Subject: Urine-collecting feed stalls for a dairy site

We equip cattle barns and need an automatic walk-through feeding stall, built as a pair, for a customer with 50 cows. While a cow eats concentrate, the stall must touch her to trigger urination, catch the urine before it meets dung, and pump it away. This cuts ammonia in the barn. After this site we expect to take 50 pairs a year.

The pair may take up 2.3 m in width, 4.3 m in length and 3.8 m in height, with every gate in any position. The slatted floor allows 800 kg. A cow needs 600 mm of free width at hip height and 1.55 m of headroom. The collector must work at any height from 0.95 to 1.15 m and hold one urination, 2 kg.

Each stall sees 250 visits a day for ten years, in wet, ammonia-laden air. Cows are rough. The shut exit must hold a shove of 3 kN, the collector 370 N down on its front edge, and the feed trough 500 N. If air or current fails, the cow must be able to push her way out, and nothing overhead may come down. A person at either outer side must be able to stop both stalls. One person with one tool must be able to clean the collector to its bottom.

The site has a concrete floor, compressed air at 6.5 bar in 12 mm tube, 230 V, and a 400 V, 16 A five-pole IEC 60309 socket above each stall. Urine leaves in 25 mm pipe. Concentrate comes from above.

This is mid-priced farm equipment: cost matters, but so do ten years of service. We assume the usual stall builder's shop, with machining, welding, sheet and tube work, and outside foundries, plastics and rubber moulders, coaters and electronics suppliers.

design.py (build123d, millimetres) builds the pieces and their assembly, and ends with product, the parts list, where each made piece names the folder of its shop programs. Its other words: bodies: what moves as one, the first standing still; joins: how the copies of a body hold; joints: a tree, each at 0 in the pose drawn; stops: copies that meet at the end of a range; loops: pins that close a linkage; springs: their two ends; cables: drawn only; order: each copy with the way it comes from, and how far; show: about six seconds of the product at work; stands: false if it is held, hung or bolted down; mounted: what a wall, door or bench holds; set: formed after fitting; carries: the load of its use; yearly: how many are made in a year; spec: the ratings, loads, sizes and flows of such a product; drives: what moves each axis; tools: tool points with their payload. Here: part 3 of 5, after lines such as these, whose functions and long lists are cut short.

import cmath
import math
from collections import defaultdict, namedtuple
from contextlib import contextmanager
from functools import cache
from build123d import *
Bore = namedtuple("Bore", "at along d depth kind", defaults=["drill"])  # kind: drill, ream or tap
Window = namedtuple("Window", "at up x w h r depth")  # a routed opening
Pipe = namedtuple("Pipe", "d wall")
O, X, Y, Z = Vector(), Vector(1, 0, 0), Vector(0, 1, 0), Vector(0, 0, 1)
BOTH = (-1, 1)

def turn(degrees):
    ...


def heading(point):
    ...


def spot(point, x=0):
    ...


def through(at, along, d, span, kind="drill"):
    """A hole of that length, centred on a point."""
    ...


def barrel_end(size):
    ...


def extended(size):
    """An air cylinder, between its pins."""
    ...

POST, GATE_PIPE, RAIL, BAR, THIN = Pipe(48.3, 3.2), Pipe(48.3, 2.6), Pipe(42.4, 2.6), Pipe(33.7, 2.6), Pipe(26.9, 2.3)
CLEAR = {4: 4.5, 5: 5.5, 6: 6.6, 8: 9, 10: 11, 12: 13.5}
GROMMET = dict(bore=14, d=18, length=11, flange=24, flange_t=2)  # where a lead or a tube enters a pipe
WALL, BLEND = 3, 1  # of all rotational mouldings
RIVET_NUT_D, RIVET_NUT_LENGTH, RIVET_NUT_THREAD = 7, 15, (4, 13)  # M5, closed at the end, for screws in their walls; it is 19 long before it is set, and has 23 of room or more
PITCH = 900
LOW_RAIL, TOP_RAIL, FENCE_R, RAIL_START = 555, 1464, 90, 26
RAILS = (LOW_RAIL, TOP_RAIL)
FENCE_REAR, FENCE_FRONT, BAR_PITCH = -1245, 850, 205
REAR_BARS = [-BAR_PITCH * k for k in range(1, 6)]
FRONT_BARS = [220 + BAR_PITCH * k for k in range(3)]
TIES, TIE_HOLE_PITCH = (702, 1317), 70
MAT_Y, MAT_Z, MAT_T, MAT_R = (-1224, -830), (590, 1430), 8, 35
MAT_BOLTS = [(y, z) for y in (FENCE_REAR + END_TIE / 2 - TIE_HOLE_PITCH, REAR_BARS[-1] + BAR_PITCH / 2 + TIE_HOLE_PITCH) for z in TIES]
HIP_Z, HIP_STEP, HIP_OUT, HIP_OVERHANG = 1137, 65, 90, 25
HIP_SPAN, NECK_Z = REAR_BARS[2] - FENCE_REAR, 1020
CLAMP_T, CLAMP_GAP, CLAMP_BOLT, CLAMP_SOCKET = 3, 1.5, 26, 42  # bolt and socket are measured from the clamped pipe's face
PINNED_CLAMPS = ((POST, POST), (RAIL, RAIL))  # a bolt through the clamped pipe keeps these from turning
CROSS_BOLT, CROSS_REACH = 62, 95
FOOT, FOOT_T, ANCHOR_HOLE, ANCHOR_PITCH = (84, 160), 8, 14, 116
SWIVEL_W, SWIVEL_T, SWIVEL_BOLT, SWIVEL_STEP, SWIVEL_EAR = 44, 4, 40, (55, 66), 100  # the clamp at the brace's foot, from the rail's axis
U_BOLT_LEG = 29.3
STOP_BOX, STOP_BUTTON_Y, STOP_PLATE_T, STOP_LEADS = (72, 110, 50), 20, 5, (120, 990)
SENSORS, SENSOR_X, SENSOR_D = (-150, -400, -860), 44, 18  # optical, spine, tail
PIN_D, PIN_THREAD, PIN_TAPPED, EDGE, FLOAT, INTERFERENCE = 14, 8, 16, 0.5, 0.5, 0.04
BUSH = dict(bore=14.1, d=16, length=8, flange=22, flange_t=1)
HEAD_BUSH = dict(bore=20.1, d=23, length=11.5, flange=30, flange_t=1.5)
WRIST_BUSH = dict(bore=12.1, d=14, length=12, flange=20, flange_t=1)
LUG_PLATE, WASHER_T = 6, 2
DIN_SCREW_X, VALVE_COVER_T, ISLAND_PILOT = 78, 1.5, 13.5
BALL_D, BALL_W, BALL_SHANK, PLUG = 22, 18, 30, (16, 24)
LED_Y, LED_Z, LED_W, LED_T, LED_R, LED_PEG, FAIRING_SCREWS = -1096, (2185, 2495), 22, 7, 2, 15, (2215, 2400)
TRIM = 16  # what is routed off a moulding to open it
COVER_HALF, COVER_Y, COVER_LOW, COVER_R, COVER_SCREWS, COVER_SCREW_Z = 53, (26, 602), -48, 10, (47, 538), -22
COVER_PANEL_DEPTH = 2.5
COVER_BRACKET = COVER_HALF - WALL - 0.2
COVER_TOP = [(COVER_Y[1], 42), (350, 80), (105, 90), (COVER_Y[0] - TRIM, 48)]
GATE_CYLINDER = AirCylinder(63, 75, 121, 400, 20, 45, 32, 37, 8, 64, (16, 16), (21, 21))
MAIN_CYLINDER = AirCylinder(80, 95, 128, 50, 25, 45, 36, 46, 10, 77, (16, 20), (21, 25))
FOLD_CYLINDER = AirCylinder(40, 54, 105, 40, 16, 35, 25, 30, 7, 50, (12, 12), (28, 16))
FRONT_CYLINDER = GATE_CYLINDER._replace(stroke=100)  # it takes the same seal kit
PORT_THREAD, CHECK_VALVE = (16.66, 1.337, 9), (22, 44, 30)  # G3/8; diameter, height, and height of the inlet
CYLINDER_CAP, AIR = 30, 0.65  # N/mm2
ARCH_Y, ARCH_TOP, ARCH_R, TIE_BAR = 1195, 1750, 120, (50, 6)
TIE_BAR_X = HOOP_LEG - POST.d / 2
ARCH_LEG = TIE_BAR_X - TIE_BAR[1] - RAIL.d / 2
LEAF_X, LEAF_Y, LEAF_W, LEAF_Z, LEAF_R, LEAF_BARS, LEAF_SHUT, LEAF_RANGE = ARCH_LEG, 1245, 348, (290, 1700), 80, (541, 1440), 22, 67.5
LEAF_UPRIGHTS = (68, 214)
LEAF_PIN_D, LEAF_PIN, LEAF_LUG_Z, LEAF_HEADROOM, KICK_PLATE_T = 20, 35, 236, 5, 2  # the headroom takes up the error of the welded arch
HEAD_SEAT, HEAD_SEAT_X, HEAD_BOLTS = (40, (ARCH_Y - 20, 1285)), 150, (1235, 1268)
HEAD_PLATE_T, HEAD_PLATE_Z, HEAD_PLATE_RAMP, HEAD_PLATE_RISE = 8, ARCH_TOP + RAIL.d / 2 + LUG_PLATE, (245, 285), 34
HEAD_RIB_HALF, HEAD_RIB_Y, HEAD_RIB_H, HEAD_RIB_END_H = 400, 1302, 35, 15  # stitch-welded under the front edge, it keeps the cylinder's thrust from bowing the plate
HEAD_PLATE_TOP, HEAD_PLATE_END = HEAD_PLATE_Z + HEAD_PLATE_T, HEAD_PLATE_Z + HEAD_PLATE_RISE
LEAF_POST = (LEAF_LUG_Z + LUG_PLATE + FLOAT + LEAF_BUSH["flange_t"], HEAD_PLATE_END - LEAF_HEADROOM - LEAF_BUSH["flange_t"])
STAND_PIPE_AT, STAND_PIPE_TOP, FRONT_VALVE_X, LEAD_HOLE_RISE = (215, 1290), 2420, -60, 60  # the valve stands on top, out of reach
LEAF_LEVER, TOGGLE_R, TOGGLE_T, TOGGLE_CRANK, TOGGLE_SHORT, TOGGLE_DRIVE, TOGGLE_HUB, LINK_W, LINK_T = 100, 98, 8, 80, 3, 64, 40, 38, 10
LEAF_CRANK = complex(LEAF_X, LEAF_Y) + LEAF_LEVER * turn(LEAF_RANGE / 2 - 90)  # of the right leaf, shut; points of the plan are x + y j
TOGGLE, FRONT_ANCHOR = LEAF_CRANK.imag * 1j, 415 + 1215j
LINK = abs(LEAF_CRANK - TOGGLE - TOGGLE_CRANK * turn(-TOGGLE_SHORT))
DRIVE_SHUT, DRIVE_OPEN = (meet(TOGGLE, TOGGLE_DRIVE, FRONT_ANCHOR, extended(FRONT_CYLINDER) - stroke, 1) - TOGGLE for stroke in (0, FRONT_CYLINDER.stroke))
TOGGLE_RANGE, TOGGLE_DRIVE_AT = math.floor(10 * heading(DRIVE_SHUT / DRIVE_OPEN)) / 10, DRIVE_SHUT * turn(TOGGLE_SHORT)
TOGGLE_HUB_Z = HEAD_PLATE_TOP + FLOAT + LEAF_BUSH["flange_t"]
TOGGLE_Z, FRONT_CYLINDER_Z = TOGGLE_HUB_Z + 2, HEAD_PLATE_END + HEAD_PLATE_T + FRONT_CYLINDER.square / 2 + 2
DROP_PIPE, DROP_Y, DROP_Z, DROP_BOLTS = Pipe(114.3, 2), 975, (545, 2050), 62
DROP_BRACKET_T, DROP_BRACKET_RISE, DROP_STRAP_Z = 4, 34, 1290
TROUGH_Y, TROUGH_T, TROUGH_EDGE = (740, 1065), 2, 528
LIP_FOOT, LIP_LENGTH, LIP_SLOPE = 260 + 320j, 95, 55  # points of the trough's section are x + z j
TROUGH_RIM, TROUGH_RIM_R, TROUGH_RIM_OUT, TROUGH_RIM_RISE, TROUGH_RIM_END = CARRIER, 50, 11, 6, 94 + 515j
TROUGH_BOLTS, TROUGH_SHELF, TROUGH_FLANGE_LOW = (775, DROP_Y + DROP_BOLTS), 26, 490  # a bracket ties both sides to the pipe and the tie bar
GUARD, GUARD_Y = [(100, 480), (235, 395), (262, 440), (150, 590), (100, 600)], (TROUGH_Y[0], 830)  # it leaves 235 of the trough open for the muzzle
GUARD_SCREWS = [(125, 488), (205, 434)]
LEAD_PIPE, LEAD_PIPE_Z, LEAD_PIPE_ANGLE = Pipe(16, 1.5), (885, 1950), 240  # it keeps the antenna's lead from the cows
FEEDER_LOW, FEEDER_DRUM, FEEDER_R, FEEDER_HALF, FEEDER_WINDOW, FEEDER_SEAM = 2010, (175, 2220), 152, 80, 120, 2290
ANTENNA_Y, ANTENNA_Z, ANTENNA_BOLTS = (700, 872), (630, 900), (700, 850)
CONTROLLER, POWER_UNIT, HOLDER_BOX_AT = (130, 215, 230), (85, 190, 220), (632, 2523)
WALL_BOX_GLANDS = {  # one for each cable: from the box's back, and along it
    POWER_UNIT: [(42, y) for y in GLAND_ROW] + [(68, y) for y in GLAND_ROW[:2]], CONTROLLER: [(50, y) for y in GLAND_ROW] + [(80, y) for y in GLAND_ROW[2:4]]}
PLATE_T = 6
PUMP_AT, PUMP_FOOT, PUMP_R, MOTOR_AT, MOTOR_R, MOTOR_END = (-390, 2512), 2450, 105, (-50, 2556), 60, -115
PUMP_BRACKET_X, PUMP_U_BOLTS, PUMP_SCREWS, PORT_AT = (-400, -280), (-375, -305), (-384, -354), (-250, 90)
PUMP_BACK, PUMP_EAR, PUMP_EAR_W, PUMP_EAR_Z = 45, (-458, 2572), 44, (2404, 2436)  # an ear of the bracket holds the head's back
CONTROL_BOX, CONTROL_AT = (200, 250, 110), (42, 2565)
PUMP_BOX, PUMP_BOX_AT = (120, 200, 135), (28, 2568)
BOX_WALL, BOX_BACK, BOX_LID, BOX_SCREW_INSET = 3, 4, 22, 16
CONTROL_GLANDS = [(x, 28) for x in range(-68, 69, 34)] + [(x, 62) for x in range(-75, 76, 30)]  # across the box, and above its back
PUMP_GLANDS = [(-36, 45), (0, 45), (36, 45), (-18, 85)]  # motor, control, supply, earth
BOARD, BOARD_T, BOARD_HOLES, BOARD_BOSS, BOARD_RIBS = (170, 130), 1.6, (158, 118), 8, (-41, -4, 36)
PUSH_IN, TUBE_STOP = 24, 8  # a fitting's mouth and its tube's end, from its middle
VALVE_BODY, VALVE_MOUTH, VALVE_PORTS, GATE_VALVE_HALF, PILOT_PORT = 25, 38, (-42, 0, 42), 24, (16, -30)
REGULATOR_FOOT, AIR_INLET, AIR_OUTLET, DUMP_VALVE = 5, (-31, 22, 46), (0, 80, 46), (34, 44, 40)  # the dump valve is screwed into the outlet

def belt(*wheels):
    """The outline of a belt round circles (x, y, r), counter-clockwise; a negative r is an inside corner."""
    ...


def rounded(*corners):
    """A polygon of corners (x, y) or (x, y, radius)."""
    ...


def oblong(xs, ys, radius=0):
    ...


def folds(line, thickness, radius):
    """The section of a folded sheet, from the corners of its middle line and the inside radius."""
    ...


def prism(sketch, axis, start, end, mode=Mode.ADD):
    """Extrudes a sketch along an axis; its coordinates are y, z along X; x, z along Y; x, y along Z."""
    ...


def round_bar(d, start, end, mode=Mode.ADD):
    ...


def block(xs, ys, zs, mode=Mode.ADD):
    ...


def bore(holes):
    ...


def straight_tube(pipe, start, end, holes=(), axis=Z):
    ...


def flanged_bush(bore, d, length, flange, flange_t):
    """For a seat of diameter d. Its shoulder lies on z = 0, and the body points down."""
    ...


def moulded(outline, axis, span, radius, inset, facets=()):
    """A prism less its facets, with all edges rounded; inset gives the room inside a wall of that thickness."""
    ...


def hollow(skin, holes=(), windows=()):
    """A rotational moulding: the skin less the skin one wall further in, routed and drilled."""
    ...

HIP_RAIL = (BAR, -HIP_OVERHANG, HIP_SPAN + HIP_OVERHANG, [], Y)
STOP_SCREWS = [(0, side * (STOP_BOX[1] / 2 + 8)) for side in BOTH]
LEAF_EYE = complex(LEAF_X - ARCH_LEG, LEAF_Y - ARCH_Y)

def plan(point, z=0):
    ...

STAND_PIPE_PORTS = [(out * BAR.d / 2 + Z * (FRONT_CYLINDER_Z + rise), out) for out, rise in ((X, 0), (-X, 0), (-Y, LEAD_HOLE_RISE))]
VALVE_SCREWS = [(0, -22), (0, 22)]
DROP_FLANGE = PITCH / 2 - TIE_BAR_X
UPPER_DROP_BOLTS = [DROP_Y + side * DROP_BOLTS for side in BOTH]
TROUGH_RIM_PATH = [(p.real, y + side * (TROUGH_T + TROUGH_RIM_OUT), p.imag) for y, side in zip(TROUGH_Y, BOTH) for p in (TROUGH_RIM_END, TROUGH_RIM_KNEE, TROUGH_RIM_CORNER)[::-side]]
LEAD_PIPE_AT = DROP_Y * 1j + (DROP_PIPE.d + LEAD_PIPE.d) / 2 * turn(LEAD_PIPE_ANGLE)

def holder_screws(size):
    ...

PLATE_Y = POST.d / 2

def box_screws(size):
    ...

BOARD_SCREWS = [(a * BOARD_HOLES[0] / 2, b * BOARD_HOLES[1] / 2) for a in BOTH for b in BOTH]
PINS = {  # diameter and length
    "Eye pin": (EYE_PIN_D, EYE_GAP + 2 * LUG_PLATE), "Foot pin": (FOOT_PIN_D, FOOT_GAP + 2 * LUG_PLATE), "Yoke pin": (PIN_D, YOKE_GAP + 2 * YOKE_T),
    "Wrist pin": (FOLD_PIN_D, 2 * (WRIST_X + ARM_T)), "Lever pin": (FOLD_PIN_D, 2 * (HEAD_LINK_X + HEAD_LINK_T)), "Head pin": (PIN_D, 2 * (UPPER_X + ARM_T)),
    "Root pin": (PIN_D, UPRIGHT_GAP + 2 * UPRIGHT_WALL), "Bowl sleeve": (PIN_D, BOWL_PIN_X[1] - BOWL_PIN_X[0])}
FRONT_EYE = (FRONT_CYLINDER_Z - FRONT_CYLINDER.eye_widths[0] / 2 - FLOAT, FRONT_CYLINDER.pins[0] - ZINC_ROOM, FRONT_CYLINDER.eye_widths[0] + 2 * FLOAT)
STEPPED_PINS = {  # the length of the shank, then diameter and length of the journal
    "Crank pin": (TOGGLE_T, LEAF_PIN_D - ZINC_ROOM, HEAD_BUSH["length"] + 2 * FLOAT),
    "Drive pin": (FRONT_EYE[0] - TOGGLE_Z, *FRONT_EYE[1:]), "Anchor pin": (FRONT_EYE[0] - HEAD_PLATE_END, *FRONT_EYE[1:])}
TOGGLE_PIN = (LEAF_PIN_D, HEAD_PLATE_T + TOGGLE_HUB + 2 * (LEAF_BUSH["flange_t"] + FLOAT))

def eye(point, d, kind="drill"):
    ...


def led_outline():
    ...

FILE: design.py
@cache
def cover_skin(inset):
    """It lies along the cylinder, from the rear pin at the origin."""
    nose, crown, brow, tail = COVER_TOP
    low = COVER_LOW - TRIM
    with BuildSketch() as side:
        with BuildLine():
            Polyline(brow, tail, (tail[0], low), (nose[0], low), nose)
            ThreePointArc(nose, crown, brow)
        make_face()
    panel = rounded((130, low - 20), (520, low - 20), (505, -18), (300, 18), (150, 22))
    with BuildPart() as skin:
        add(moulded(side.sketch, "X", (-COVER_HALF, COVER_HALF), COVER_R, inset))
        for span in ((-COVER_HALF - 20, COVER_PANEL_DEPTH - COVER_HALF), (COVER_HALF - COVER_PANEL_DEPTH, COVER_HALF + 20)):
            add(moulded(panel, "X", span, 2, -inset), mode=Mode.SUBTRACT)
    return skin.part


COVER_WINDOWS = [
    Window((0, COVER_Y[1], -30), Y, Z, 100, 36, 17, 14),
    Window((0, COVER_Y[0] - TRIM, 0), -Y, Z, 150, 2 * COVER_HALF + 12, 12, TRIM),
    Window((0, sum(COVER_Y) / 2, COVER_LOW - TRIM), -Z, Y, COVER_Y[1] - COVER_Y[0] + 12, 2 * COVER_HALF + 12, 12, TRIM)]
COVER_HOLES = [Bore((side * (COVER_HALF + 1), y, COVER_SCREW_Z), X * -side, CLEAR[6], 8) for side in BOTH for y in COVER_SCREWS]


def make_cylinder_cover():
    return hollow(cover_skin, COVER_HOLES, COVER_WINDOWS)


# Bought parts, to their outer sizes

HEXAGON = {8: (13, 5.3, 6.8, 9.2), 10: (16, 6.4, 8.4, 11.4), 12: (18, 7.5, 10.8, 14.4)}  # across flats, head, nut, nut with its nylon ring


def hexagon(flats, start, end):
    prism(rounded(*((p.real, p.imag) for p in (flats / math.sqrt(3) * turn(60 * k) for k in range(6)))), "Z", start, end)


def make_bolt(d, length):
    with BuildPart() as bolt:
        hexagon(HEXAGON[d][0], 0, HEXAGON[d][1])
        round_bar(d, (0, 0, 0), (0, 0, -length))
    return bolt.part


def make_locknut(d):
    flats, _, plain, height = HEXAGON[d]
    with BuildPart() as nut:
        hexagon(flats, 0, plain)
        round_bar(0.9 * flats, (0, 0, plain), (0, 0, height))
        bore([Bore((0, 0, 0), Z, d, 20)])
    return nut.part


def make_screw(d, length, flange=0):
    """ISO 7380 button head, or its flanged kind."""
    head, height = {3: 5.7, 5: 9.5, 6: 10.5, 8: 14, 10: 17.5}[d], 0.55 * d
    with BuildPart() as screw:
        with BuildSketch(Plane.XZ):
            with BuildLine():
                Polyline((0.35 * d, height), (0, height), (0, -length), (d / 2, -length), (d / 2, 0), (head / 2, 0), (head / 2, 0.1 * d))
                RadiusArc((head / 2, 0.1 * d), (0.35 * d, height), -0.9 * d)
            make_face()
        revolve()
        if flange:
            round_bar(flange, (0, 0, 0), (0, 0, 1.5))
        prism(rounded(*((p.real, p.imag) for p in (0.33 * d * turn(60 * k) for k in range(6)))), "Z", height / 3, height, Mode.SUBTRACT)
    return screw.part


def make_floor_anchor():
    """Stud, washer and nut above the floor; the wedge in the concrete is left off"""
    with BuildPart() as anchor:
        round_bar(12, (0, 0, -FOOT_T), (0, 0, 22))
        round_bar(24, (0, 0, 0), (0, 0, 2.5))
        hexagon(HEXAGON[12][0], 2.5, 2.5 + HEXAGON[12][2])
    return anchor.part


def make_rivet_nut():
    """As set, with its bulge behind the wall. Its thin head and seal, which sink into the plastic, are left off"""
    with BuildPart() as nut:
        round_bar(RIVET_NUT_D + INTERFERENCE, (0, 0, 0), (0, 0, -RIVET_NUT_LENGTH))
        round_bar(9.5, (0, 0, -WALL - 0.3), (0, 0, -WALL - 1.5))
        bore([Bore(O, -Z, 5, RIVET_NUT_THREAD[1]), Bore(O, -Z, CLEAR[5], RIVET_NUT_THREAD[0])])
    return nut.part


def make_tube_plug(pipe):
    """Its soft ribs are drawn as they lie in the tube's bore; the head is on z = 0."""
    ribs = pipe.d - 2 * pipe.wall + INTERFERENCE
    with BuildPart() as plug:
        round_bar(pipe.d, (0, 0, 0), (0, 0, 4))
        fillet(plug.edges().group_by(Axis.Z)[-1], 3)
        round_bar(ribs - 4, (0, 0, 0), (0, 0, -12))
        for z in (-3, -7, -11):
            round_bar(ribs, (0, 0, z), (0, 0, z - 1))
        bore([Bore(O, -Z, ribs - 8, 12)])
    return plug.part


def make_washer(hole, outside, thickness):
    return straight_tube(Pipe(outside, (outside - hole) / 2), 0, thickness)


def make_earth_lug():
    """A ring terminal whose barrel points along X."""
    with BuildPart() as lug:
        prism(belt((0, 0, 5), (12, 0, 2.5)), "Z", 0, 1)
        round_bar(5, (8, 0, 2.5), (17, 0, 2.5))
        bore([through(O, Z, 5.3, 10)])
    return lug.part


U_BOLT_END = 48


def make_u_bolt():
    """Round a pipe along Z; its legs point along Y."""
    with BuildPart() as bolt:
        with BuildLine() as centre:
            Line((-U_BOLT_LEG, U_BOLT_END), (-U_BOLT_LEG, 0.15))
            ThreePointArc((-U_BOLT_LEG, 0.15), (0, 0.15 - U_BOLT_LEG), (U_BOLT_LEG, 0.15))
            Line((U_BOLT_LEG, 0.15), (U_BOLT_LEG, U_BOLT_END))
        with BuildSketch(Plane((-U_BOLT_LEG, U_BOLT_END, 0), z_dir=-Y)):
            Circle(5)
        sweep(path=centre.wire())
    return bolt.part


def make_tee_clamp(held, stem):
    """One half: the collar lies along Z, the socket along X. The crossbar's and the mast's have a second bolt, through the collar."""
    bolts, half = [held.d / 2 + CLAMP_BOLT] + [0] * ((held, stem) in PINNED_CLAMPS), stem.d / 2 + 12
    with BuildPart() as clamp:
        round_bar(held.d + 2 * CLAMP_T, (0, 0, -half), (0, 0, half))
        round_bar(stem.d + 2 * CLAMP_T - 0.4, (0, 0, 0), (held.d / 2 + CLAMP_SOCKET, 0, 0))
        for x in bolts:
            round_bar(20, (x, 0, 0), (x, stem.d / 2 + CLAMP_T + 1, 0))
        bore([through((0, 0, 0), Z, held.d, 100), Bore((held.d / 2 + CLAMP_T - 1, 0, 0), X, stem.d, 100), *(through((x, 0, 0), Y, CLEAR[10], 100) for x in bolts)])
        split(bisect_by=Plane((0, CLAMP_GAP, 0), z_dir=Y))
    return clamp.part


def make_cross_clamp():
    """One half: the post lies along Z, the two rails' ends along Y."""
    with BuildPart() as clamp:
        round_bar(POST.d + 2 * CLAMP_T, (0, 0, -34), (0, 0, 34))
        round_bar(RAIL.d + 2 * CLAMP_T, (0, -CROSS_REACH, 0), (0, CROSS_REACH, 0))
        for side in BOTH:
            round_bar(20, (0, side * CROSS_BOLT, 0), (RAIL.d / 2 + CLAMP_T + 1, side * CROSS_BOLT, 0))
        bore([through((0, 0, 0), Z, POST.d, 100), through((0, 0, 0), Y, RAIL.d, 200), *(through((0, side * CROSS_BOLT, 0), X, CLEAR[10], 100) for side in BOTH)])
        split(bisect_by=Plane.YZ.offset(CLAMP_GAP))
    return clamp.part


def make_swivel_clamp():
    """One half: the rail lies along Y; two bolts draw the halves onto it, and the ears on top take the brace."""
    (low, high), half, inner, outer = SWIVEL_STEP, SWIVEL_W / 2, CLAMP_GAP + SWIVEL_T / 2, (RAIL.d + SWIVEL_T) / 2
    foot, top = -SWIVEL_BOLT - 12, SWIVEL_EAR + half
    with BuildPart() as clamp:
        prism(folds([(inner, foot), (inner, low), (outer, high), (outer, top)], SWIVEL_T, 2), "Y", -half, half)
        prism(rounded((-half, foot, 6), (half, foot, 6), (half, top, half - 1), (-half, top, half - 1)), "X", 0, 50, Mode.INTERSECT)
        round_bar(RAIL.d + 2 * SWIVEL_T, Y * -half, Y * half)
        for side in BOTH:  # its edges are turned up as ribs
            prism(rounded((inner, 0), (outer, 0), (outer, high), (inner, low)), "Y", *sorted((side * half, side * (half - SWIVEL_T))))
        bore([through(O, Y, RAIL.d, 100), through(Z * SWIVEL_EAR, X, CLEAR[12], 100), *(through(Z * side * SWIVEL_BOLT, X, CLEAR[10], 100) for side in BOTH)])
        split(bisect_by=Plane.YZ.offset(CLAMP_GAP))
    return clamp.part


def make_wrist_bush():
    return flanged_bush(**WRIST_BUSH)


def make_bush():
    return flanged_bush(**BUSH)


def make_swing_bush():
    return flanged_bush(**HEAD_BUSH)


def port(size, end):
    """The mouth of the push-in fitting on a cap."""
    return Vector(0, (size.rear_eye + CYLINDER_CAP / 2, barrel_end(size) - CYLINDER_CAP / 2)[end], -size.square / 2 - 14)


CHECK_VALVE_AT = Vector(0, port(GATE_CYLINDER, 1).Y, -GATE_CYLINDER.square / 2)
LIFT_VALVE_AT = Vector(0, port(MAIN_CYLINDER, 0).Y, -MAIN_CYLINDER.square / 2)  # the main cylinder's lifting port
REED_HALF = 14


def reed_switches(size):
    """They sit 50 and 60 from the barrel's ends, where the piston ends its stroke."""
    return size.rear_eye + 50, barrel_end(size) - 60


def swivel_eye(size, end):
    """The ball turns in a PTFE liner, not on the pin; it is drawn as one with its housing"""
    pin, half = size.pins[end], size.eye_widths[end] / 2
    round_bar(2.6 * pin, X * -0.75 * half, X * 0.75 * half)
    round_bar(pin + 4, X * -half, X * half)
    bore([eye(0j, pin + 0.05)])


def make_barrel(size):
    """It lies along Y from its rear pin, with its ports underneath."""
    half, rear, front, neck = size.square / 2, size.rear_eye, barrel_end(size), 0.75 * size.eye_widths[0] / 2
    with BuildPart() as barrel:
        prism(oblong((2 - half, half - 2), (2 - half, half - 2), half / 2.5), "Y", rear, front)
        for side in BOTH:  # slots for the switches
            block((side * (half - 5), side * half), (rear, front), (-3, 3), Mode.SUBTRACT)
        for y in (rear, front - CYLINDER_CAP):
            prism(oblong((-half, half), (-half, half), 5), "Y", y, y + CYLINDER_CAP)
        round_bar(size.boss, Y * front, Y * (front + size.stand_out - 8))
        block((-neck, neck), (0, rear), (-size.pins[0], size.pins[0]))
        swivel_eye(size, 0)
        for end in {GATE_CYLINDER: (0,), MAIN_CYLINDER: (1,)}.get(size, (0, 1)):  # a check valve takes the other port
            round_bar(14, Y * port(size, end).Y, port(size, end))
        if size is GATE_CYLINDER:
            for y in COVER_SCREWS:
                round_bar(14, (-COVER_BRACKET, y, COVER_SCREW_Z), (COVER_BRACKET, y, COVER_SCREW_Z))
                bore([Bore((side * COVER_BRACKET, y, COVER_SCREW_Z), X * -side, 6, 15) for side in BOTH])
            bore([Bore(CHECK_VALVE_AT, Z, PORT_THREAD[0], PORT_THREAD[2] + 3)])
        if size is MAIN_CYLINDER:  # the position transducer
            block((-38, -16), (rear + 5, front - 5), (-half - 8, 6 - half))
            bore([Bore(LIFT_VALVE_AT, Z, PORT_THREAD[0], PORT_THREAD[2] + 3)])
        for y in reed_switches(size):
            if size is GATE_CYLINDER:
                block((half - 6, half), (y - REED_HALF, y + REED_HALF), (-4, 4))
            if size is FRONT_CYLINDER:
                block((half - 6, half + 3), (y - REED_HALF, y + REED_HALF), (-4, 4))
        bore([Bore(Y * (rear + CYLINDER_CAP), Y, size.bore, size.length + size.stroke - 2 * CYLINDER_CAP), Bore(Y * (front - CYLINDER_CAP), Y, size.rod + 0.1, CYLINDER_CAP + size.stand_out)])
    return barrel.part


def make_piston_rod(size):
    """It ends in its eye at the origin."""
    piston, pin = barrel_end(size) - CYLINDER_CAP - extended(size), size.pins[1]
    with BuildPart() as rod:
        round_bar(size.bore - 0.1, Y * (piston - size.length + 2 * CYLINDER_CAP), Y * piston)
        round_bar(size.rod, Y * piston, Y * -size.rod_eye)
        prism(rounded(*((p.real, p.imag) for p in (0.88 * pin * turn(30 + 60 * k) for k in range(6)))), "Y", -size.rod_eye - size.nut, -size.rod_eye)
        round_bar(1.4 * pin, Y * -size.rod_eye, Y * -2 * pin)
        round_bar(0.95 * pin, Y * -2 * pin, O)
        swivel_eye(size, 1)
    return rod.part


def make_check_valve():
    """Screwed into a port at z = 0; its inlet and its pilot fitting point along Y."""
    (d, height, inlet), (thread_d, _, length) = CHECK_VALVE, PORT_THREAD
    with BuildPart() as valve:
        round_bar(thread_d, Z * -length, O)
        hexagon(d, 0, 8)
        round_bar(d, Z * 8, Z * height)
        round_bar(14, Z * inlet, (0, 26, inlet))
        round_bar(9, Z * (inlet - 15), (0, 20, inlet - 15))
    return valve.part


def make_stop_station():
    """Its back is on z = 0, with a sealed entry for the leads. A collar shrouds the stop; the reset and the maintenance button lie flush in their rings."""
    (width, height, depth), lug = STOP_BOX, STOP_SCREWS[1][1] + 7
    with BuildPart() as box:
        prism(oblong((-width / 2, width / 2), (-height / 2, height / 2), 8), "Z", 0, depth)
        fillet(box.edges().group_by(Axis.Z)[-1], 3)
        prism(oblong((-10, 10), (-lug, lug), 5), "Z", 0, 3)
        round_bar(62, (0, STOP_BUTTON_Y, depth), (0, STOP_BUTTON_Y, depth + 32))
        bore([Bore((0, STOP_BUTTON_Y, depth), Z, 56, 32)])
        for side in BOTH:
            round_bar(28, (side * 16, -34, depth), (side * 16, -34, depth + 8))
            bore([Bore((side * 16, -34, depth + 6), Z, 22, 2)])
        bore([Bore(O, Z, GROMMET["flange"] + 1, GROMMET["flange_t"]), *(through((*p, 0), Z, CLEAR[5], 10) for p in STOP_SCREWS)])
    return box.part


def make_grommet():
    return flanged_bush(**GROMMET)


def make_stop_button():
    with BuildPart() as button:
        round_bar(28, O, Z * 16)
        round_bar(40, Z * 16, Z * 30)
        fillet(button.edges().group_by(Axis.Z)[-1], 8)
    return button.part


def make_ball_housing():
    with BuildPart() as housing:
        round_bar(30, (-5, 0, 0), (5, 0, 0))
        round_bar(10, (0, 13, 0), (0, BALL_SHANK + 20, 0))
        round_bar(16, (0, BALL_SHANK - 5, 0), (0, BALL_SHANK, 0))
        Sphere(BALL_D / 2 + 0.05, mode=Mode.SUBTRACT)
    return housing.part


def make_ball():
    with BuildPart() as ball:
        Sphere(BALL_D / 2, rotation=(0, 90, 0))
        Box(BALL_W, 30, 30, mode=Mode.INTERSECT)
        bore([eye(0j, 10.2)])
    return ball.part


def make_plug():
    """IEC 60309, 16 A; its cable enters at the origin."""
    with BuildPart() as plug:
        with BuildSketch(Plane.XZ):
            Polygon((0, 0), (13, 0), (16, -25), (30, -50), (30, -100), (28, -100), (28, -137), (25, -137), (25, -102), (0, -102), align=None)
        revolve()
    return plug.part


def make_light_strip():
    """Its two split pegs snap into the holes over the fairing's screws."""
    neck, back = LED_PEG / 2 - 0.1, -LED_T / 2 - WALL - 0.3
    with BuildPart() as strip:
        add(Pos(0, -LED_Y) * moulded(led_outline(), "X", (-LED_T / 2 - FLOAT, LED_T / 2 + FLOAT), LED_R, FLOAT))
        for z in FAIRING_SCREWS:
            with BuildSketch(Plane.XY.offset(z)):
                Polygon((0, neck - 1), (0, neck), (back, neck), (back, neck + 0.5), (back - 3, neck - 0.5), (back - 3, neck - 1), align=None)
            revolve(axis=Axis((0, 0, z), X))
            block((back - 3, -LED_T / 2), (-2, 2), (z - LED_PEG, z + LED_PEG), Mode.SUBTRACT)
    return strip.part


def make_sensor():
    """M18 barrel with its upper nut; it looks down."""
    with BuildPart() as sensor:
        round_bar(SENSOR_D, (0, 0, -26), (0, 0, 22))
        hexagon(24, 0, 4)
        round_bar(10, (0, 0, 22), (0, 0, 33))
        round_bar(10, (0, -5, 28), (0, 18, 28))  # angled M8 plug
    return sensor.part


def make_sensor_nut():
    with BuildPart() as nut:
        hexagon(24, 0, 4)
        bore([through((0, 0, 0), Z, SENSOR_D, 20)])
    return nut.part


def make_din_rail():
    """EN 60715, 35 x 7.5."""
    with BuildPart() as rail:
        prism(rounded((0, -13.5), (6.5, -13.5), (6.5, -17.5), (7.5, -17.5), (7.5, -12.5), (1, -12.5), (1, 12.5), (7.5, 12.5), (7.5, 17.5), (6.5, 17.5), (6.5, 13.5), (0, 13.5)), "X", -88, 88)
        bore([through((side * DIN_SCREW_X, 0, 0), Y, CLEAR[5], 10) for side in BOTH])
    return rail.part


def make_valve_island():
    with BuildPart() as island:
        block((-65, 65), (4.5, 28), (-45, 45))
        block((-65, 65), (4.5, 7.5), (-17.5, 17.5), Mode.SUBTRACT)
        for side in BOTH:  # its foot hooks behind the rail's lips
            block((-65, 65), (4.5, 6.5), (side * 16.8, side * 17.5))
        for x in range(-54, 55, 27):
            block((x - 10, x + 10), (28, 54), (-42, 42))
            round_bar(13, (x, 17, -45), (x, 17, -57))
        round_bar(9, (ISLAND_PILOT, 17, -45), (ISLAND_PILOT, 17, -57))  # to the check valve's pilot
    return island.part


def valve_block(half):
    prism(oblong((-half, half), (-55, 55), 3), "Z", 0, VALVE_BODY)
    for y in VALVE_PORTS:
        round_bar(13, (0, y, VALVE_BODY), (0, y, VALVE_MOUTH))
    bore([through((*p, 0), Z, CLEAR[5], 80) for p in VALVE_SCREWS])


def make_front_valve():
    with BuildPart() as valve:
        valve_block(14)
    return valve.part


def make_gate_valve():
    """It has a port of its own for the check valves' pilots; the relief valve and the pressure switch stand on top."""
    with BuildPart() as valve:
        valve_block(GATE_VALVE_HALF)
        round_bar(9, (*PILOT_PORT, VALVE_BODY), (*PILOT_PORT, VALVE_MOUTH))
        for side, top in zip(BOTH, (90, 100)):
            round_bar(20, (side * GATE_VALVE_HALF / 2, 55, VALVE_BODY / 2), (side * GATE_VALVE_HALF / 2, top, VALVE_BODY / 2))
    return valve.part


def make_dump_valve():
    """Its nipple points down from z = 0, its outlet up, and its coil and silencer along Y."""
    (width, depth, height), (thread_d, _, length) = DUMP_VALVE, PORT_THREAD
    with BuildPart() as valve:
        round_bar(thread_d, Z * -length, O)
        prism(oblong((-width / 2, width / 2), (-depth / 2, depth / 2), 6), "Z", 0, height)
        round_bar(18, Z * height, Z * (height + 12))
        block((-11, 11), (depth / 2, depth / 2 + 26), (height - 22, height))
        round_bar(14, (0, depth / 2, 9), (0, depth / 2 + 24, 9))
    return valve.part


def push_in(*ways):
    """A fitting with a mouth for a tube of that diameter toward each way."""
    with BuildPart() as fitting:
        Sphere(8)
        for way, d in ways:
            round_bar(d + 3, O, way * PUSH_IN)
            round_bar(d + 8, way * 12, way * PUSH_IN)
        bore([Bore(O, way, d, PUSH_IN) for way, d in ways])
    return fitting.part


def make_push_in_tee():
    return push_in((-X, 12), (X, 12), (-Z, 8))


def make_push_in_elbow():
    return push_in((X, 12), (-Z, 12))


def make_regulator():
    with BuildPart() as regulator:
        prism(oblong((-22, 22), (-30, 30), 4), "Z", 0, REGULATOR_FOOT)
        block((-22, 22), (-15, 15), (REGULATOR_FOOT, 66))
        x, y, z = AIR_INLET  # a push-in elbow for 12 mm tube
        round_bar(14, (0, 0, z), (x, 0, z))
        round_bar(16, (x, -8, z), (x, y, z))
        for d, low, high in ((38, -95, -15), (32, 15, 55), (24, 55, AIR_OUTLET[1])):  # water trap, knob, shut-off valve
            round_bar(d, (0, low, 46), (0, high, 46))
        round_bar(36, (0, 0, 66), (0, 0, 78))
        bore([*(through((*p, 0), Z, CLEAR[5], 10) for p in VALVE_SCREWS), Bore(AIR_OUTLET, -Y, PORT_THREAD[0], PORT_THREAD[2] + 3)])
    return regulator.part


GEARBOX_FACE = -100
PUMP_EAR_SEAT = Vector(PUMP_EAR[0], PLATE_Y + PLATE_T, PUMP_EAR[1])


def make_gearbox_cap():
    """It covers the hollow shaft, with four screws."""
    with BuildPart() as cap:
        prism(oblong((-34, 34), (-34, 34), 12), "Z", 0, 3)
        round_bar(56, O, Z * 18)
        fillet(cap.edges().group_by(Axis.Z)[-1], 3)
        for angle in range(45, 360, 90):
            round_bar(10, plan(36 * turn(angle)), plan(36 * turn(angle), 8))
    return cap.part


def make_pump_drive():
    """Worm gearbox and finned motor."""
    (x, z), (motor_y, motor_z) = PUMP_AT, MOTOR_AT
    with BuildPart() as drive:
        prism(oblong((x - 50, x + 50), (PUMP_FOOT, PUMP_FOOT + 142), 10), "Y", -92, 0)
        for low, high in ((12, 38), (44, 70), (76, 130)):  # pockets between the housing's ribs
            prism(oblong((-80, -12), (PUMP_FOOT + low, PUMP_FOOT + high), 5), "X", x - 50, x - 44, Mode.SUBTRACT)
        for side in BOTH:
            prism(oblong((x + side * 4, x + side * 40), (PUMP_FOOT + 108, PUMP_FOOT + 132), 5), "Y", -92, -86, Mode.SUBTRACT)
        round_bar(44, (x - 54, motor_y, motor_z), (x - 44, motor_y, motor_z))  # the worm's bearing cover
        round_bar(84, (x, GEARBOX_FACE, z), (x, PUMP_BACK, z))
        for d, start, end in ((110, x + 50, x + 64), (2 * MOTOR_R - 18, x + 64, MOTOR_END - 65), (2 * MOTOR_R + 4, MOTOR_END - 65, MOTOR_END)):
            round_bar(d, (start, motor_y, motor_z), (end, motor_y, motor_z))
        fillet(drive.edges().group_by(Axis.X)[-1], 24)
        fin_start, fin_end = x + 76, MOTOR_END - 65
        with Locations(*(Pos((fin_start + fin_end) / 2, motor_y, motor_z) * Rot(angle, 0, 0) for angle in range(0, 180, 18))):
            Box(fin_end - fin_start, 3, 2 * MOTOR_R)
        prism(oblong((x + 95, x + 175), (motor_y - 38, motor_y + 38), 8), "Z", motor_z + 40, motor_z + 98)
        prism(oblong((x + 93, x + 177), (motor_y - 40, motor_y + 40), 10), "Z", motor_z + 90, motor_z + 94)  # the terminal box's lid, and its screws
        for screw_x in (x + 104, x + 166):
            for side in BOTH:
                round_bar(8, (screw_x, motor_y + side * 29, motor_z + 98), (screw_x, motor_y + side * 29, motor_z + 101))
        prism(oblong((x + 125, x + 200), (motor_z - 18, motor_z + 18), 3), "Y", motor_y - MOTOR_R - 1, motor_y)  # the rating plate's pad
        round_bar(18, (x + 175, motor_y, motor_z + 80), (x + 195, motor_y, motor_z + 80))
        bore([Bore((screw, motor_y, PUMP_FOOT), Z, 8, 16) for screw in PUMP_SCREWS] + [Bore((x, PUMP_BACK, z), -Y, 20.1, 60)])
    return drive.part


def make_pump_head():
    (x, z), (port_x, port_y) = PUMP_AT, PORT_AT
    with BuildPart() as head:
        prism(belt((x, z, PUMP_R), (port_x + 10, z - 50, 12), (port_x + 10, z + 80, 12)), "Y", PUMP_BACK, 135)
        fillet(head.edges().group_by(Axis.Y)[-1], 10)
        round_bar(18, (port_x + 22, port_y, z + 55), (port_x + 45, port_y, z + 55))
        round_bar(20, PUMP_EAR_SEAT, (PUMP_EAR[0], PUMP_BACK, PUMP_EAR[1]))
        bore([Bore((x, 53, z), Y, 170, 70), Bore((x, PUMP_BACK, z), Y, 20.1, 10), Bore((port_x + 5, port_y, z - 80), Z, 20, 40), Bore(PUMP_EAR_SEAT, Y, 8, 14)])
    return head.part


def make_pump_rotor():
    with BuildPart() as rotor:
        round_bar(20, (0, -14.5, 0), (0, 60, 0))
        prism(belt((-52, 0, 20), (52, 0, 20)), "Y", 53.5, 115)
    return rotor.part


def make_urine_sensor():
    """On a tee under the pump's inlet, with a 12 mm barb below."""
    with BuildPart() as tee:
        for d, top, low in ((20, 15, -10), (28, -10, -120), (40, -120, -205), (28, -205, -235), (13, -235, -262)):
            round_bar(d, (0, 0, top), (0, 0, low))
        round_bar(32, (0, 0, -165), (62, 0, -165))
    return tee.part


def enclosure(size, glands):
    """The base of a box: its back is on z = 0, and its glands point along -Y."""
    width, height, depth = size
    with BuildPart() as base:
        prism(oblong((-width / 2, width / 2), (-height / 2, height / 2), 8), "Z", 0, depth - BOX_LID)
        prism(oblong((BOX_WALL - width / 2, width / 2 - BOX_WALL), (BOX_WALL - height / 2, height / 2 - BOX_WALL), 5), "Z", BOX_BACK, depth, Mode.SUBTRACT)
        bore([through((*p, 0), Z, CLEAR[5], 10) for p in box_screws(size)] + [through((x, -height / 2, z), Y, 16, 10) for x, z in glands])
    return base.part


def make_lid(size):
    width, height, depth = size
    with BuildPart() as lid:
        prism(oblong((-width / 2, width / 2), (-height / 2, height / 2), 8), "Z", depth - BOX_LID, depth)
        fillet(lid.edges().group_by(Axis.Z)[-1], 4)
        prism(oblong((BOX_WALL - width / 2, width / 2 - BOX_WALL), (BOX_WALL - height / 2, height / 2 - BOX_WALL), 5), "Z", 0, depth - BOX_WALL, Mode.SUBTRACT)
        for a in BOTH:
            for b in BOTH:  # quarter-turn fasteners
                at = Vector(a * (width / 2 - 11), b * (height / 2 - 11), depth)
                round_bar(9, at, at + Z)
    return lid.part


def make_control_box():
    with BuildPart() as box:
        add(enclosure(CONTROL_BOX, CONTROL_GLANDS))
        for x, y in BOARD_SCREWS:
            round_bar(7, (x, y, BOX_BACK), (x, y, BOX_BACK + BOARD_BOSS))
            bore([Bore((x, y, BOX_BACK), Z, 3, BOARD_BOSS)])
        for y in BOARD_RIBS:
            block((-BOARD[0] / 2, BOARD[0] / 2), (y - 1.5, y + 1.5), (BOX_BACK, BOX_BACK + BOARD_BOSS))
    return box.part


CONTACTOR_SCREWS = [(0, -55), (0, 55)]


def make_pump_box():
    with BuildPart() as box:
        add(enclosure(PUMP_BOX, PUMP_GLANDS))
        for x, y in CONTACTOR_SCREWS:
            round_bar(12, (x, y, BOX_BACK), (x, y, BOX_BACK + BOARD_BOSS))
            bore([Bore((x, y, BOX_BACK), Z, 5, BOARD_BOSS)])
    return box.part


def make_contactor():
    with BuildPart() as contactor:
        block((-22, 22), (-62, 62), (0, 3))
        block((-22, 22), (-46, 46), (3, 55))
        block((-22, 22), (-25, 25), (55, 78))
        bore([through((*p, 0), Z, CLEAR[5], 10) for p in CONTACTOR_SCREWS])
    return contactor.part


def make_gland():
    with BuildPart() as gland:
        round_bar(16, (0, 0, -8), (0, 0, 7))
        hexagon(19, 0, 3.5)
        round_bar(21, (0, 0, 5.5), (0, 0, 25))
        bore([through((0, 0, 0), Z, 10.5, 60)])
    return gland.part


def make_wall_box(size, side):
    """The feeding controller or the power unit, on that side of the holder's web."""
    (depth, width, height), (y, z) = size, HOLDER_BOX_AT
    with BuildPart() as box:
        prism(oblong((y - width / 2, y + width / 2), (z - height / 2, z + height / 2), 10), "X", *sorted((0, side * depth)))
        prism(oblong((y - width / 2 - 3, y + width / 2 + 3), (z - height / 2 - 3, z + height / 2 + 3), 12), "X", *sorted((side * (depth - 32), side * (depth - 20))))
        prism(oblong((y - width / 2 + 25, y + width / 2 - 25), (z - height / 2 + 25, z + height / 2 - 25), 6), "X", *sorted((side * (depth - 2), side * depth)), Mode.SUBTRACT)
        for screw_y, screw_z in holder_screws(size):
            block((0, side * 3), (screw_y - 10, screw_y + 10), (screw_z - 10, screw_z + 10))
            bore([through((0, screw_y, screw_z), X, CLEAR[5], 10)])
        for out, along in WALL_BOX_GLANDS[size]:
            round_bar(20, (side * out, y + along, z - height / 2), (side * out, y + along, z - height / 2 - 22))
    return box.part


def make_feeder():
    """Housing with a socket for the drop pipe, an inlet on top, and the gear motor in front."""
    x, z = FEEDER_DRUM
    with BuildPart() as feeder:
        prism(belt((-42, FEEDER_LOW + 30, 30), (42, FEEDER_LOW + 30, 30), (x, z, FEEDER_R), (10, 2345, 30), (-42, 2300, 30)), "Y", -FEEDER_HALF, FEEDER_HALF)
        fillet(feeder.edges().filter_by(Axis.Y, reverse=True), 22)
        seam = section(section_by=Plane.XY.offset(FEEDER_SEAM), mode=Mode.PRIVATE).wire()  # of the lid
        extrude(Face(seam.offset_2d(10), [seam.offset_2d(-2)]), 3, dir=Z, mode=Mode.SUBTRACT)
        round_bar(138, (0, 0, FEEDER_LOW), (0, 0, FEEDER_LOW + 60))
        round_bar(90, (x, 0, z), (x, 0, z + FEEDER_R + 35))
        round_bar(70, (x, FEEDER_HALF, z), (x, FEEDER_HALF + 90, z))
        bore([Bore((x, -FEEDER_HALF, z), Y, 2 * FEEDER_WINDOW, 2 * FEEDER_HALF - 10), Bore((x, 0, z), Y, 16.1, 120), Bore((x, 0, z), Z, 80, 200)])
        bore([Bore((0, 0, FEEDER_LOW), Z, DROP_PIPE.d + 0.4, DROP_Z[1] - FEEDER_LOW), Bore((0, 0, FEEDER_LOW), Z, 100, 180), Bore((0, 0, FEEDER_LOW + 140), (x, 0, 40), 70, 110), Bore((0, -FEEDER_HALF - 1, FEEDER_LOW + 20), Y, 6, 30)])
        bore([Bore((0, -FEEDER_HALF - 1, FEEDER_LOW + 20), Y, 14, 13)])
    return feeder.part


def make_feeder_window():
    with BuildPart() as window:
        round_bar(2 * FEEDER_WINDOW + 12, (0, -FEEDER_HALF, 0), (0, -FEEDER_HALF - 4, 0))
        round_bar(2 * FEEDER_WINDOW, (0, -FEEDER_HALF, 0), (0, 4 - FEEDER_HALF, 0))
    return window.part


def make_feeder_wheel():
    """A scroll that scoops one portion a turn."""
    with BuildPart() as scroll:
        round_bar(16, (0, -70, 0), (0, 119.5, 0))
        round_bar(2 * FEEDER_WINDOW - 6, (0, 65, 0), (0, 69.5, 0))
        with BuildSketch(Plane.XZ.offset(-65)):
            for k in range(5):
                with Locations((9 * (k % 2), 0)):
                    with BuildSketch(mode=Mode.PRIVATE) as ring:
                        Circle(26 + 18 * k)
                        Circle(23 + 18 * k, mode=Mode.SUBTRACT)
                    add(ring.sketch)
        extrude(amount=135)
    return scroll.part


def make_antenna():
    """In its sheet housing, on the outside of the fence."""
    (rear, front), face = ANTENNA_Y, -RAIL.d / 2
    with BuildPart() as antenna:
        prism(rounded((face, rear), (face, front), (face - 24, front), (face - 24, front - 45), (face - 44, front - 70), (face - 44, rear + 25), (face - 24, rear)), "Z", *ANTENNA_Z)
        bore([Bore((face, FENCE_FRONT, z), -X, 8, 20) for z in ANTENNA_BOLTS])
    return antenna.part


# Putting it together: each copy is noted with its place, its body, its joins and its way in

PLACES, BODIES = defaultdict(list), defaultdict(list)
JOINS, JOINTS, LOOPS, STOPS, DRIVES, TOOLS, SPRINGS, CABLES, ORDER = ([] for _ in range(9))
BENCHES = [ORDER]
BOLT_LENGTHS = (25, 35, 55, 60, 65, 70, 90, 110, 120, 140, 160, 170)
CYLINDERS = {"Gate": GATE_CYLINDER, "Main": MAIN_CYLINDER, "Fold": FOLD_CYLINDER, "Front": FRONT_CYLINDER}
CLAMPS = {f"Clamp half {held.d:.0f}x{stem.d:.0f}": (held, stem) for held, stem in ((POST, POST), (POST, RAIL), (RAIL, RAIL), (RAIL, BAR), (BAR, BAR))}


def frame(at, z=Z, x=None):
    return Plane(at, x_dir=x, z_dir=z).location


def linked(point, angle, x=0):
    """The frame of a link in the side plane."""
    return Pos(spot(point, x)) * Rot(angle, 0, 0)


def piston_force(size, pulling=False):
    return AIR * math.pi / 4 * (size.bore**2 - pulling * size.rod**2)


def moment_arm(pivot, at, toward):
    """In metres, of a force along the line between two points."""
    return abs(((at - pivot) / (toward - at)).imag) * abs(toward - at) / 1000

class Site:
    """A frame on one body. Moves lead from a piece's place outward."""

    def __init__(self, body, place=Location()):
        self.body, self.place = body, place

    def on(self, place=Location(), body=None):
        return Site(body or self.body, self.place * place)

    def point(self, at=O):
        return [round(v, 3) + 0.0 for v in (self.place * Pos(at)).position]

    def way(self, along):
        return [round(v, 6) + 0.0 for v in (self.place * Pos(along)).position - self.place.position]

    def add(self, piece, at=Location(), **joins):
        PLACES[piece].append(self.place * at)
        copy = f"{piece}-{len(PLACES[piece])}"
        BODIES[self.body].append(copy)
        JOINS.extend([copy, other, kind] for kind, others in joins.items() for other in ([others] if isinstance(others, str) else others))
        return copy

    def step(self, copies, *moves, **words):
        way_in = {"path": [self.way(move) for move in moves]} if len(moves) > 1 else {"from": self.way(moves[0].normalized()), "travel": round(moves[0].length, 1)} if moves else {}
        BENCHES[-1].append({"put": copies, **way_in, **words})

    def put(self, piece, at=Location(), *moves, **joins):
        copy = self.add(piece, at, **joins)
        self.step([copy], *moves)
        return copy

    @contextmanager
    def aside(self, name, *moves):
        BENCHES.append([])
        yield
        name = f"{name} {1 + sum(step.get('group', '').rpartition(' ')[0] == name for step in ORDER)}"
        ORDER.append({"group": name, "steps": BENCHES.pop()})
        self.step(["@" + name], *moves)

    def screw(self, piece, at, out, travel=None, then=()):
        return self.put(piece, frame(at, out), out * (travel or float(piece.rpartition("x")[2]) + 2), *then)

    def bolt(self, at, out, grip, d=10, then=(), kinds=("Bolt", "Locknut"), clear=2):
        """A bolt and locknut through a stack whose middle is at; its head lies toward out."""
        length = next(n for n in BOLT_LENGTHS if n >= grip + HEXAGON[d][3] + 1)
        self.screw(f"{kinds[0]} M{d}x{length}", Vector(at) + out * grip / 2, out, length + clear, then)
        self.screw(f"{kinds[1]} M{d}", Vector(at) - out * grip / 2, -out, length - grip + 2, then)

    def u_bolt(self, at, pipe_axis, out, plate):
        """Round a post or the crossbar, and through a plate of that thickness."""
        across = out.cross(pipe_axis)
        self.put("U-bolt", frame(at, pipe_axis, across), -out * 80)
        for side in BOTH:
            self.screw("Locknut M10", Vector(at) + across * side * U_BOLT_LEG + out * (POST.d / 2 + plate), out, 22)

    def tee_clamp(self, at, along, toward, held, stem, pipes, head=1, then=()):
        piece = f"Clamp half {pipes[0].d:.0f}x{pipes[1].d:.0f}"
        for side in BOTH:
            self.put(piece, frame(at, along * side, toward), along.cross(toward) * side * 30, *then, clamp=[held, stem])
        self.bolt(Vector(at) + toward * (pipes[0].d / 2 + CLAMP_BOLT), along.cross(toward) * head, pipes[1].d + 2 * CLAMP_T + 2, then=then)
        if pipes in PINNED_CLAMPS:
            self.bolt(at, along.cross(toward) * head, pipes[1].d + 2 * CLAMP_T + 2)

    def rivet_nut(self, at, out, moulding):
        self.put("Rivet nut M5", frame(at, out), out * 15, crimp=moulding)

    def plug(self, pipe, at, out, tube):
        self.put(f"Tube plug {pipe.d:.0f}", frame(at, out), out * 20, press=tube)

    def bushes(self, at, half, seats, piece="Bush", axis=X):
        for side, seat in zip(BOTH, [seats] * 2 if isinstance(seats, str) else seats):
            self.put(piece, frame(Vector(at) + axis * side * half, axis * side), axis * side * (70 if piece == "Gate bush" else 20), press=seat)

    def pin(self, piece, at=O, axis=X, inside=0):
        """It goes in through its fork, which may lie that far inside other pieces."""
        d, length = PINS[piece]
        self.put(piece, frame(at, axis), axis * (length + inside + 10))
        for side in BOTH:
            self.end_screw(Vector(at) + axis * side * length / 2, axis * side, d, inside)

    def end_screw(self, at, out, d, inside=0):
        """In the end of a pin of that diameter. Like all screws of the linkage, it is set with thread locker."""
        if d > PIN_D:
            self.screw("Wide washer M8", at, out, inside + 10)
            self.screw("Screw M8x16", at + out * WASHER_T, out, inside + 18)
        else:
            self.screw("Flange screw M8x12", at, out, inside + 14)

    def joint(self, name, moved, at=O, axis=X, kind="hinge", **words):
        """The joint that carries the other site's body; at and axis are in that site's frame."""
        JOINTS.append({"name": name, "type": kind, "on": self.body, "moves": moved.body, "at": moved.point(at), "axis": moved.way(axis), **words})

    def loop(self, other, at=O, axis=X, **words):
        LOOPS.append({"between": [other.body, self.body], "at": self.point(at), "axis": self.way(axis), **words})

    def air_cylinder(self, kind, name, place, length, other, *moves):
        """It hangs on this body, and its rod ends on the other one."""
        size, barrel = CYLINDERS[kind], self.on(place, f"{name} barrel")
        rod = barrel.on(Pos(0, length, 0), f"{name} rod")
        parts = [barrel.add(f"{kind} cylinder barrel"), rod.add(f"{kind} cylinder rod")]
        self.step(parts, *moves)
        self.joint(f"{name} pivot", barrel)
        barrel.joint(f"{name} stroke", rod, axis=Y, kind="slide", range=[round(extended(size) - size.stroke - length, 2), round(extended(size) - length, 2)])
        STOPS.extend({"joint": f"{name} stroke", "at": end, "between": parts} for end in JOINTS[-1]["range"])
        rod.loop(other)
        return barrel, parts


def drive(joint, by, newton_metres, speed, **words):
    DRIVES.append({"joint": joint, "by": by, "rated": round(newton_metres), "peak": round(newton_metres), "speed": speed, **words})


def stand(site, piece, leg):
    """A hoop on its two feet."""
    hoop = site.put(piece)
    for side in BOTH:
        site.put("Foot", Pos(side * leg, 0, 0), Z * -20, weld=hoop)
    return hoop


def anchor(site, leg):
    for x in (-leg, leg):
        for y in (-ANCHOR_PITCH / 2, ANCHOR_PITCH / 2):
            site.screw("Floor anchor", (x, y, FOOT_T), Z, 20)


def hip_rail(site, pipes_held, way_in=(X * 60,), then=()):
    """It starts at the fence's end tube, and stands out along X."""
    with site.aside("hip rail", *way_in):
        rail = site.put("Hip rail", Pos(HIP_OUT, 0, 0))
        stubs = [site.put(piece, Pos(0, y, 0), X * -20, weld=rail) for piece, y in (("Short hip stub", 0), ("Long hip stub", HIP_SPAN))]
        for y, side in zip(HIP_RAIL[1:3], BOTH):
            site.plug(BAR, (HIP_OUT, y, 0), Y * side, rail)
    for held, stem, y, pipe in zip(pipes_held, stubs, (0, HIP_SPAN), (RAIL, BAR)):
        site.tee_clamp((0, y, 0), Z, X, held, stem, (pipe, BAR), then=then)


def fence(site):
    """Returns the rear and the front frame, and the bars that carry the hip and neck rails."""
    with site.aside("rear fence", Z * 1500):
        rear = last = site.put("Rear fence")
        bars, start = [], FENCE_REAR
        for y, tie_piece in zip(REAR_BARS[::-1], ("End tie", "Fence tie", "Plain tie", None, None)):
            ties = [site.put(tie_piece, Pos(0, start, z), Y * -start, weld=last) for z in TIES if tie_piece]
            last, start = site.put("Fence bar", Pos(0, y, 0), Y * -y, weld=[rear, *ties]), y
            bars.append(last)
        for side, z in zip(BOTH, TIES):
            site.put("Fence lug", frame((0, FENCE_REAR + RAIL.d / 2, z + side * BAR.d / 2), Z * side, X * side), X * 40, weld=rear)
    with site.aside("front fence", Z * 1500):
        front = site.put("Front fence")
        front_bars = [site.put("Fence bar", Pos(0, y, 0), Y * -y, weld=front) for y in FRONT_BARS[::-1]]
    return rear, front, bars[2], front_bars[-1]


def mat(site, side):
    site.put("Mat", Pos(side * (BAR.d + MAT_T) / 2, 0, 0), X * side * 12, Z * -580)
    for y, z in MAT_BOLTS:
        site.screw("Washer M10", (side * (BAR.d / 2 + MAT_T), y, z), X * side, 10)
        site.bolt((side * (MAT_T + 2) / 2, y, z), X * side, BAR.d + MAT_T + 2)


def leaf(stall, name, side):
    """One leaf of the front gate, which drops onto its lower pin."""
    shut = 90 + side * (90 - LEAF_SHUT)
    site = stall.on(Pos(side * LEAF_X, LEAF_Y, 0) * Rot(0, 0, shut), name)
    lever = site.on(Pos(0, 0, TOGGLE_Z) * Rot(0, 0, side * LEAF_RANGE / 2 - 90 - shut))
    with stall.aside("leaf", Z * LEAF_PIN, Y * 300):
        post = site.put("Hinge tube")
        rails = [site.put("Leaf cross bar", Pos(0, 0, z), X * 30, weld=post) for z in LEAF_BARS]
        for x in LEAF_UPRIGHTS:
            site.put("Leaf bar", Pos(x, 0, 0), X * LEAF_W, weld=rails)
        short = site.put("Short leaf bar", Pos(LEAF_UPRIGHTS[0], 0, 0), Z * 30, weld=rails[1])
        outer = site.put("Leaf frame", Location(), X * LEAF_W, weld=[post, short, *rails])
        site.put("Kick plate", Location(), Y * 30, weld=[outer, post])
        lever.put("Crank pin", Pos(LEAF_LEVER, 0, 0), Z * 20, weld=lever.put("Leaf lever", Location(), Z * 30, weld=post))
        site.bushes(Z * sum(LEAF_POST) / 2, (LEAF_POST[1] - LEAF_POST[0]) / 2, post, "Leaf bush", Z)
    stall.joint(name, site, axis=Z * -side)
    return site


def head_plate(stall):
    """It is lowered into both leaves."""
    with stall.aside("head plate", Z * 50):
        plate = stall.put("Head plate", Pos(0, 0, HEAD_PLATE_Z))
        stall.put("Head rib", Pos(0, HEAD_RIB_Y, HEAD_PLATE_Z), Z * -20, weld=plate)
        for side in BOTH:
            stall.put("Leaf pin", Pos(side * LEAF_X, LEAF_Y, HEAD_PLATE_END + HEAD_PLATE_T - LEAF_PIN), Z * -20, weld=plate)
        stall.put("Toggle pin", Pos(plan(TOGGLE, HEAD_PLATE_Z + TOGGLE_PIN[1] / 2)), Z * 20, weld=plate)
        stall.put("Anchor pin", Pos(plan(FRONT_ANCHOR, HEAD_PLATE_END)), Z * 20, weld=plate)
        pipe = stall.put("Stand pipe", Pos(*STAND_PIPE_AT), Z * 20, weld=plate)
        stall.put("Valve shelf", Pos(*STAND_PIPE_AT, STAND_PIPE_TOP), Z * 20, weld=pipe)
    for side in BOTH:
        for y in HEAD_BOLTS:
            stall.bolt((side * HEAD_SEAT_X, y, HEAD_PLATE_Z + (HEAD_PLATE_T - LUG_PLATE) / 2), Z, HEAD_PLATE_T + LUG_PLATE, 8)
    for at, out in STAND_PIPE_PORTS:
        stall.put("Grommet", frame(Vector(STAND_PIPE_AT) + at, out), out * 12, press=pipe)


def toggle(stall, name, leaves):
    """The disc with its links and its cylinder, which is out while the gate is shut."""
    disc = stall.on(Pos(plan(TOGGLE)) * Rot(0, 0, -TOGGLE_SHORT), f"{name} toggle")
    with stall.aside("toggle", Z * 70):
        hub_copy = disc.put("Toggle hub", Pos(0, 0, TOGGLE_HUB_Z))
        plate = disc.put("Toggle disc", Pos(0, 0, TOGGLE_Z), Z * -20, weld=hub_copy)
        for piece, at in (("Crank pin", -TOGGLE_CRANK), ("Crank pin", TOGGLE_CRANK), ("Drive pin", TOGGLE_DRIVE_AT)):
            disc.put(piece, Pos(plan(at, TOGGLE_Z)), Z * 20, weld=plate)
        disc.bushes(Z * (TOGGLE_HUB_Z + TOGGLE_HUB / 2), TOGGLE_HUB / 2, hub_copy, "Leaf bush", Z)
    stall.end_screw(plan(TOGGLE, HEAD_PLATE_Z + TOGGLE_PIN[1]), Z, LEAF_PIN_D)
    stall.joint(f"{name} front gate", disc, axis=-Z, range=[0, TOGGLE_RANGE])
    shank, _, journal = STEPPED_PINS["Crank pin"]
    lift = FLOAT + HEAD_BUSH["flange_t"]  # a link rides on its bushes' flanges
    for k, side, leaf_site in zip("AB", BOTH, leaves):
        inner, outer = TOGGLE + side * TOGGLE_CRANK * turn(-TOGGLE_SHORT), complex(side * LEAF_CRANK.real, LEAF_CRANK.imag)
        link = stall.on(Pos(plan(inner, TOGGLE_Z + shank + lift)) * Rot(0, 0, heading(outer - inner)), f"{name} link {k}")
        with link.aside("link", Z * 20):
            bar = link.put("Gate link")
            for x in (0, LINK):
                link.put("Swing bush", frame(X * x, -Z), Z * -20, press=bar)
        for x, holder in ((0, disc), (LINK, leaf_site)):
            link.on(body=holder.body).end_screw(Vector(x, 0, journal - lift), Z, LEAF_PIN_D)
        disc.joint(link.body, link, axis=Z)
        link.loop(leaf_site, X * LINK, Z)
    crank = TOGGLE + DRIVE_SHUT
    place = frame(plan(FRONT_ANCHOR, FRONT_CYLINDER_Z), plan((crank - FRONT_ANCHOR) * 1j), Z)
    barrel, parts = stall.air_cylinder("Front", f"{name} front cylinder", place, abs(crank - FRONT_ANCHOR), disc, Z * 40)
    for at, holder in ((FRONT_ANCHOR, stall), (crank, disc)):
        stall.on(body=holder.body).end_screw(plan(at, FRONT_EYE[0] + FRONT_EYE[2]), Z, FRONT_EYE[1])
    drive(f"{name} front gate", parts, piston_force(FRONT_CYLINDER, True) * moment_arm(TOGGLE, crank, FRONT_ANCHOR), 75)
    return barrel


def trough(site, outer):
    """The drop pipe stands in line with the fence at x = 0. The outer one has a stay."""
    with site.aside("drop pipe", X * -450):
        pipe = site.put("Drop pipe", Pos(0, DROP_Y, 0))
        site.put("Lead pipe", Pos(plan(LEAD_PIPE_AT)), plan(turn(LEAD_PIPE_ANGLE)) * 20, weld=pipe)
        site.put("Drop bracket", Pos(0, 0, TOP_RAIL), X * 80, weld=pipe)
        bracket = site.put("Trough bracket", Pos(0, 0, LOW_RAIL), X * 80, weld=pipe)
        floor = site.put("Trough", Location(), Z * -150, weld=pipe)
        sides = [site.put("Trough side", Pos(0, y, 0), out * 20, weld=[floor, bracket]) for y, out in ((TROUGH_Y[0] - TROUGH_T, -Y), (TROUGH_Y[1], Y))]
        if outer:
            site.put("Trough stay", Pos(-RAIL.d / 2, 0, 0), Y * -20, weld=sides[0])
        rim = site.put("Trough rim", Location(), Vector(turn(LIP_SLOPE).real, 0, turn(LIP_SLOPE).imag) * 30, weld=[floor, *sides])
        for end in (TROUGH_RIM_PATH[0], TROUGH_RIM_PATH[-1]):
            site.plug(TROUGH_RIM, end, -X, rim)
    for z, ys, then in zip(RAILS, (TROUGH_BOLTS, UPPER_DROP_BOLTS), ((Z * -90, X * 320), ())):
        for y in ys:
            site.bolt((DROP_FLANGE + (TIE_BAR[1] - DROP_BRACKET_T) / 2, y, z), X, TIE_BAR[1] + DROP_BRACKET_T, 8, then)
    fixings = [Vector(x, GUARD_Y[0], z) for x, z in GUARD_SCREWS]
    with site.aside("feed guard", Z * 250):
        guard = site.put("Feed guard")
        for at in fixings:
            site.rivet_nut(at, -Y, guard)
    for at in fixings:
        site.screw("Screw M5x12", at - Y * TROUGH_T, -Y)


def solenoid_valve(site, piece="Gate valve", grip=VALVE_BODY):
    site.put(piece, Location(), Z * 40)
    for x, y in VALVE_SCREWS:
        site.screw(f"Screw M5x{grip + PLATE_T - 1}", (x, y, grip), Z)


FRONT_VALVE_AT = Vector(*STAND_PIPE_AT, STAND_PIPE_TOP + PLATE_T) + X * FRONT_VALVE_X


def front_gate(stall, name):
    with stall.aside("front gate", Y * 900):
        with stall.aside("front arch"):
            arch = stand(stall.on(Pos(0, ARCH_Y, 0)), "Arch", ARCH_LEG)
            for side in BOTH:
                stall.put("Head seat", Pos(side * HEAD_SEAT_X, 0, HEAD_PLATE_Z), Z * 20, weld=arch)
                toward = Vector(side * LEAF_EYE.real, LEAF_EYE.imag).normalized()
                lug = stall.put("Leaf lug", frame((side * ARCH_LEG, ARCH_Y, LEAF_LUG_Z), Z, toward), toward * 30, weld=arch)
                stall.put("Leaf pin", Pos(side * LEAF_X, LEAF_Y, LEAF_LUG_Z), Z * 20, weld=lug)
                for z in RAILS:
                    stall.put("Tie bar", Pos(side * (TIE_BAR_X - TIE_BAR[1] / 2), 0, z), X * side * 20, weld=arch)
        leaves = [leaf(stall, f"{name} leaf {k}", side) for k, side in zip("AB", BOTH)]
        head_plate(stall)
        barrel = toggle(stall, name, leaves)
        solenoid_valve(stall.on(Pos(FRONT_VALVE_AT)), "Front valve")
        trough(stall.on(Pos(-PITCH / 2, 0, 0)), name == "left")
    anchor(stall.on(Pos(0, ARCH_Y, 0)), ARCH_LEG)
    return barrel
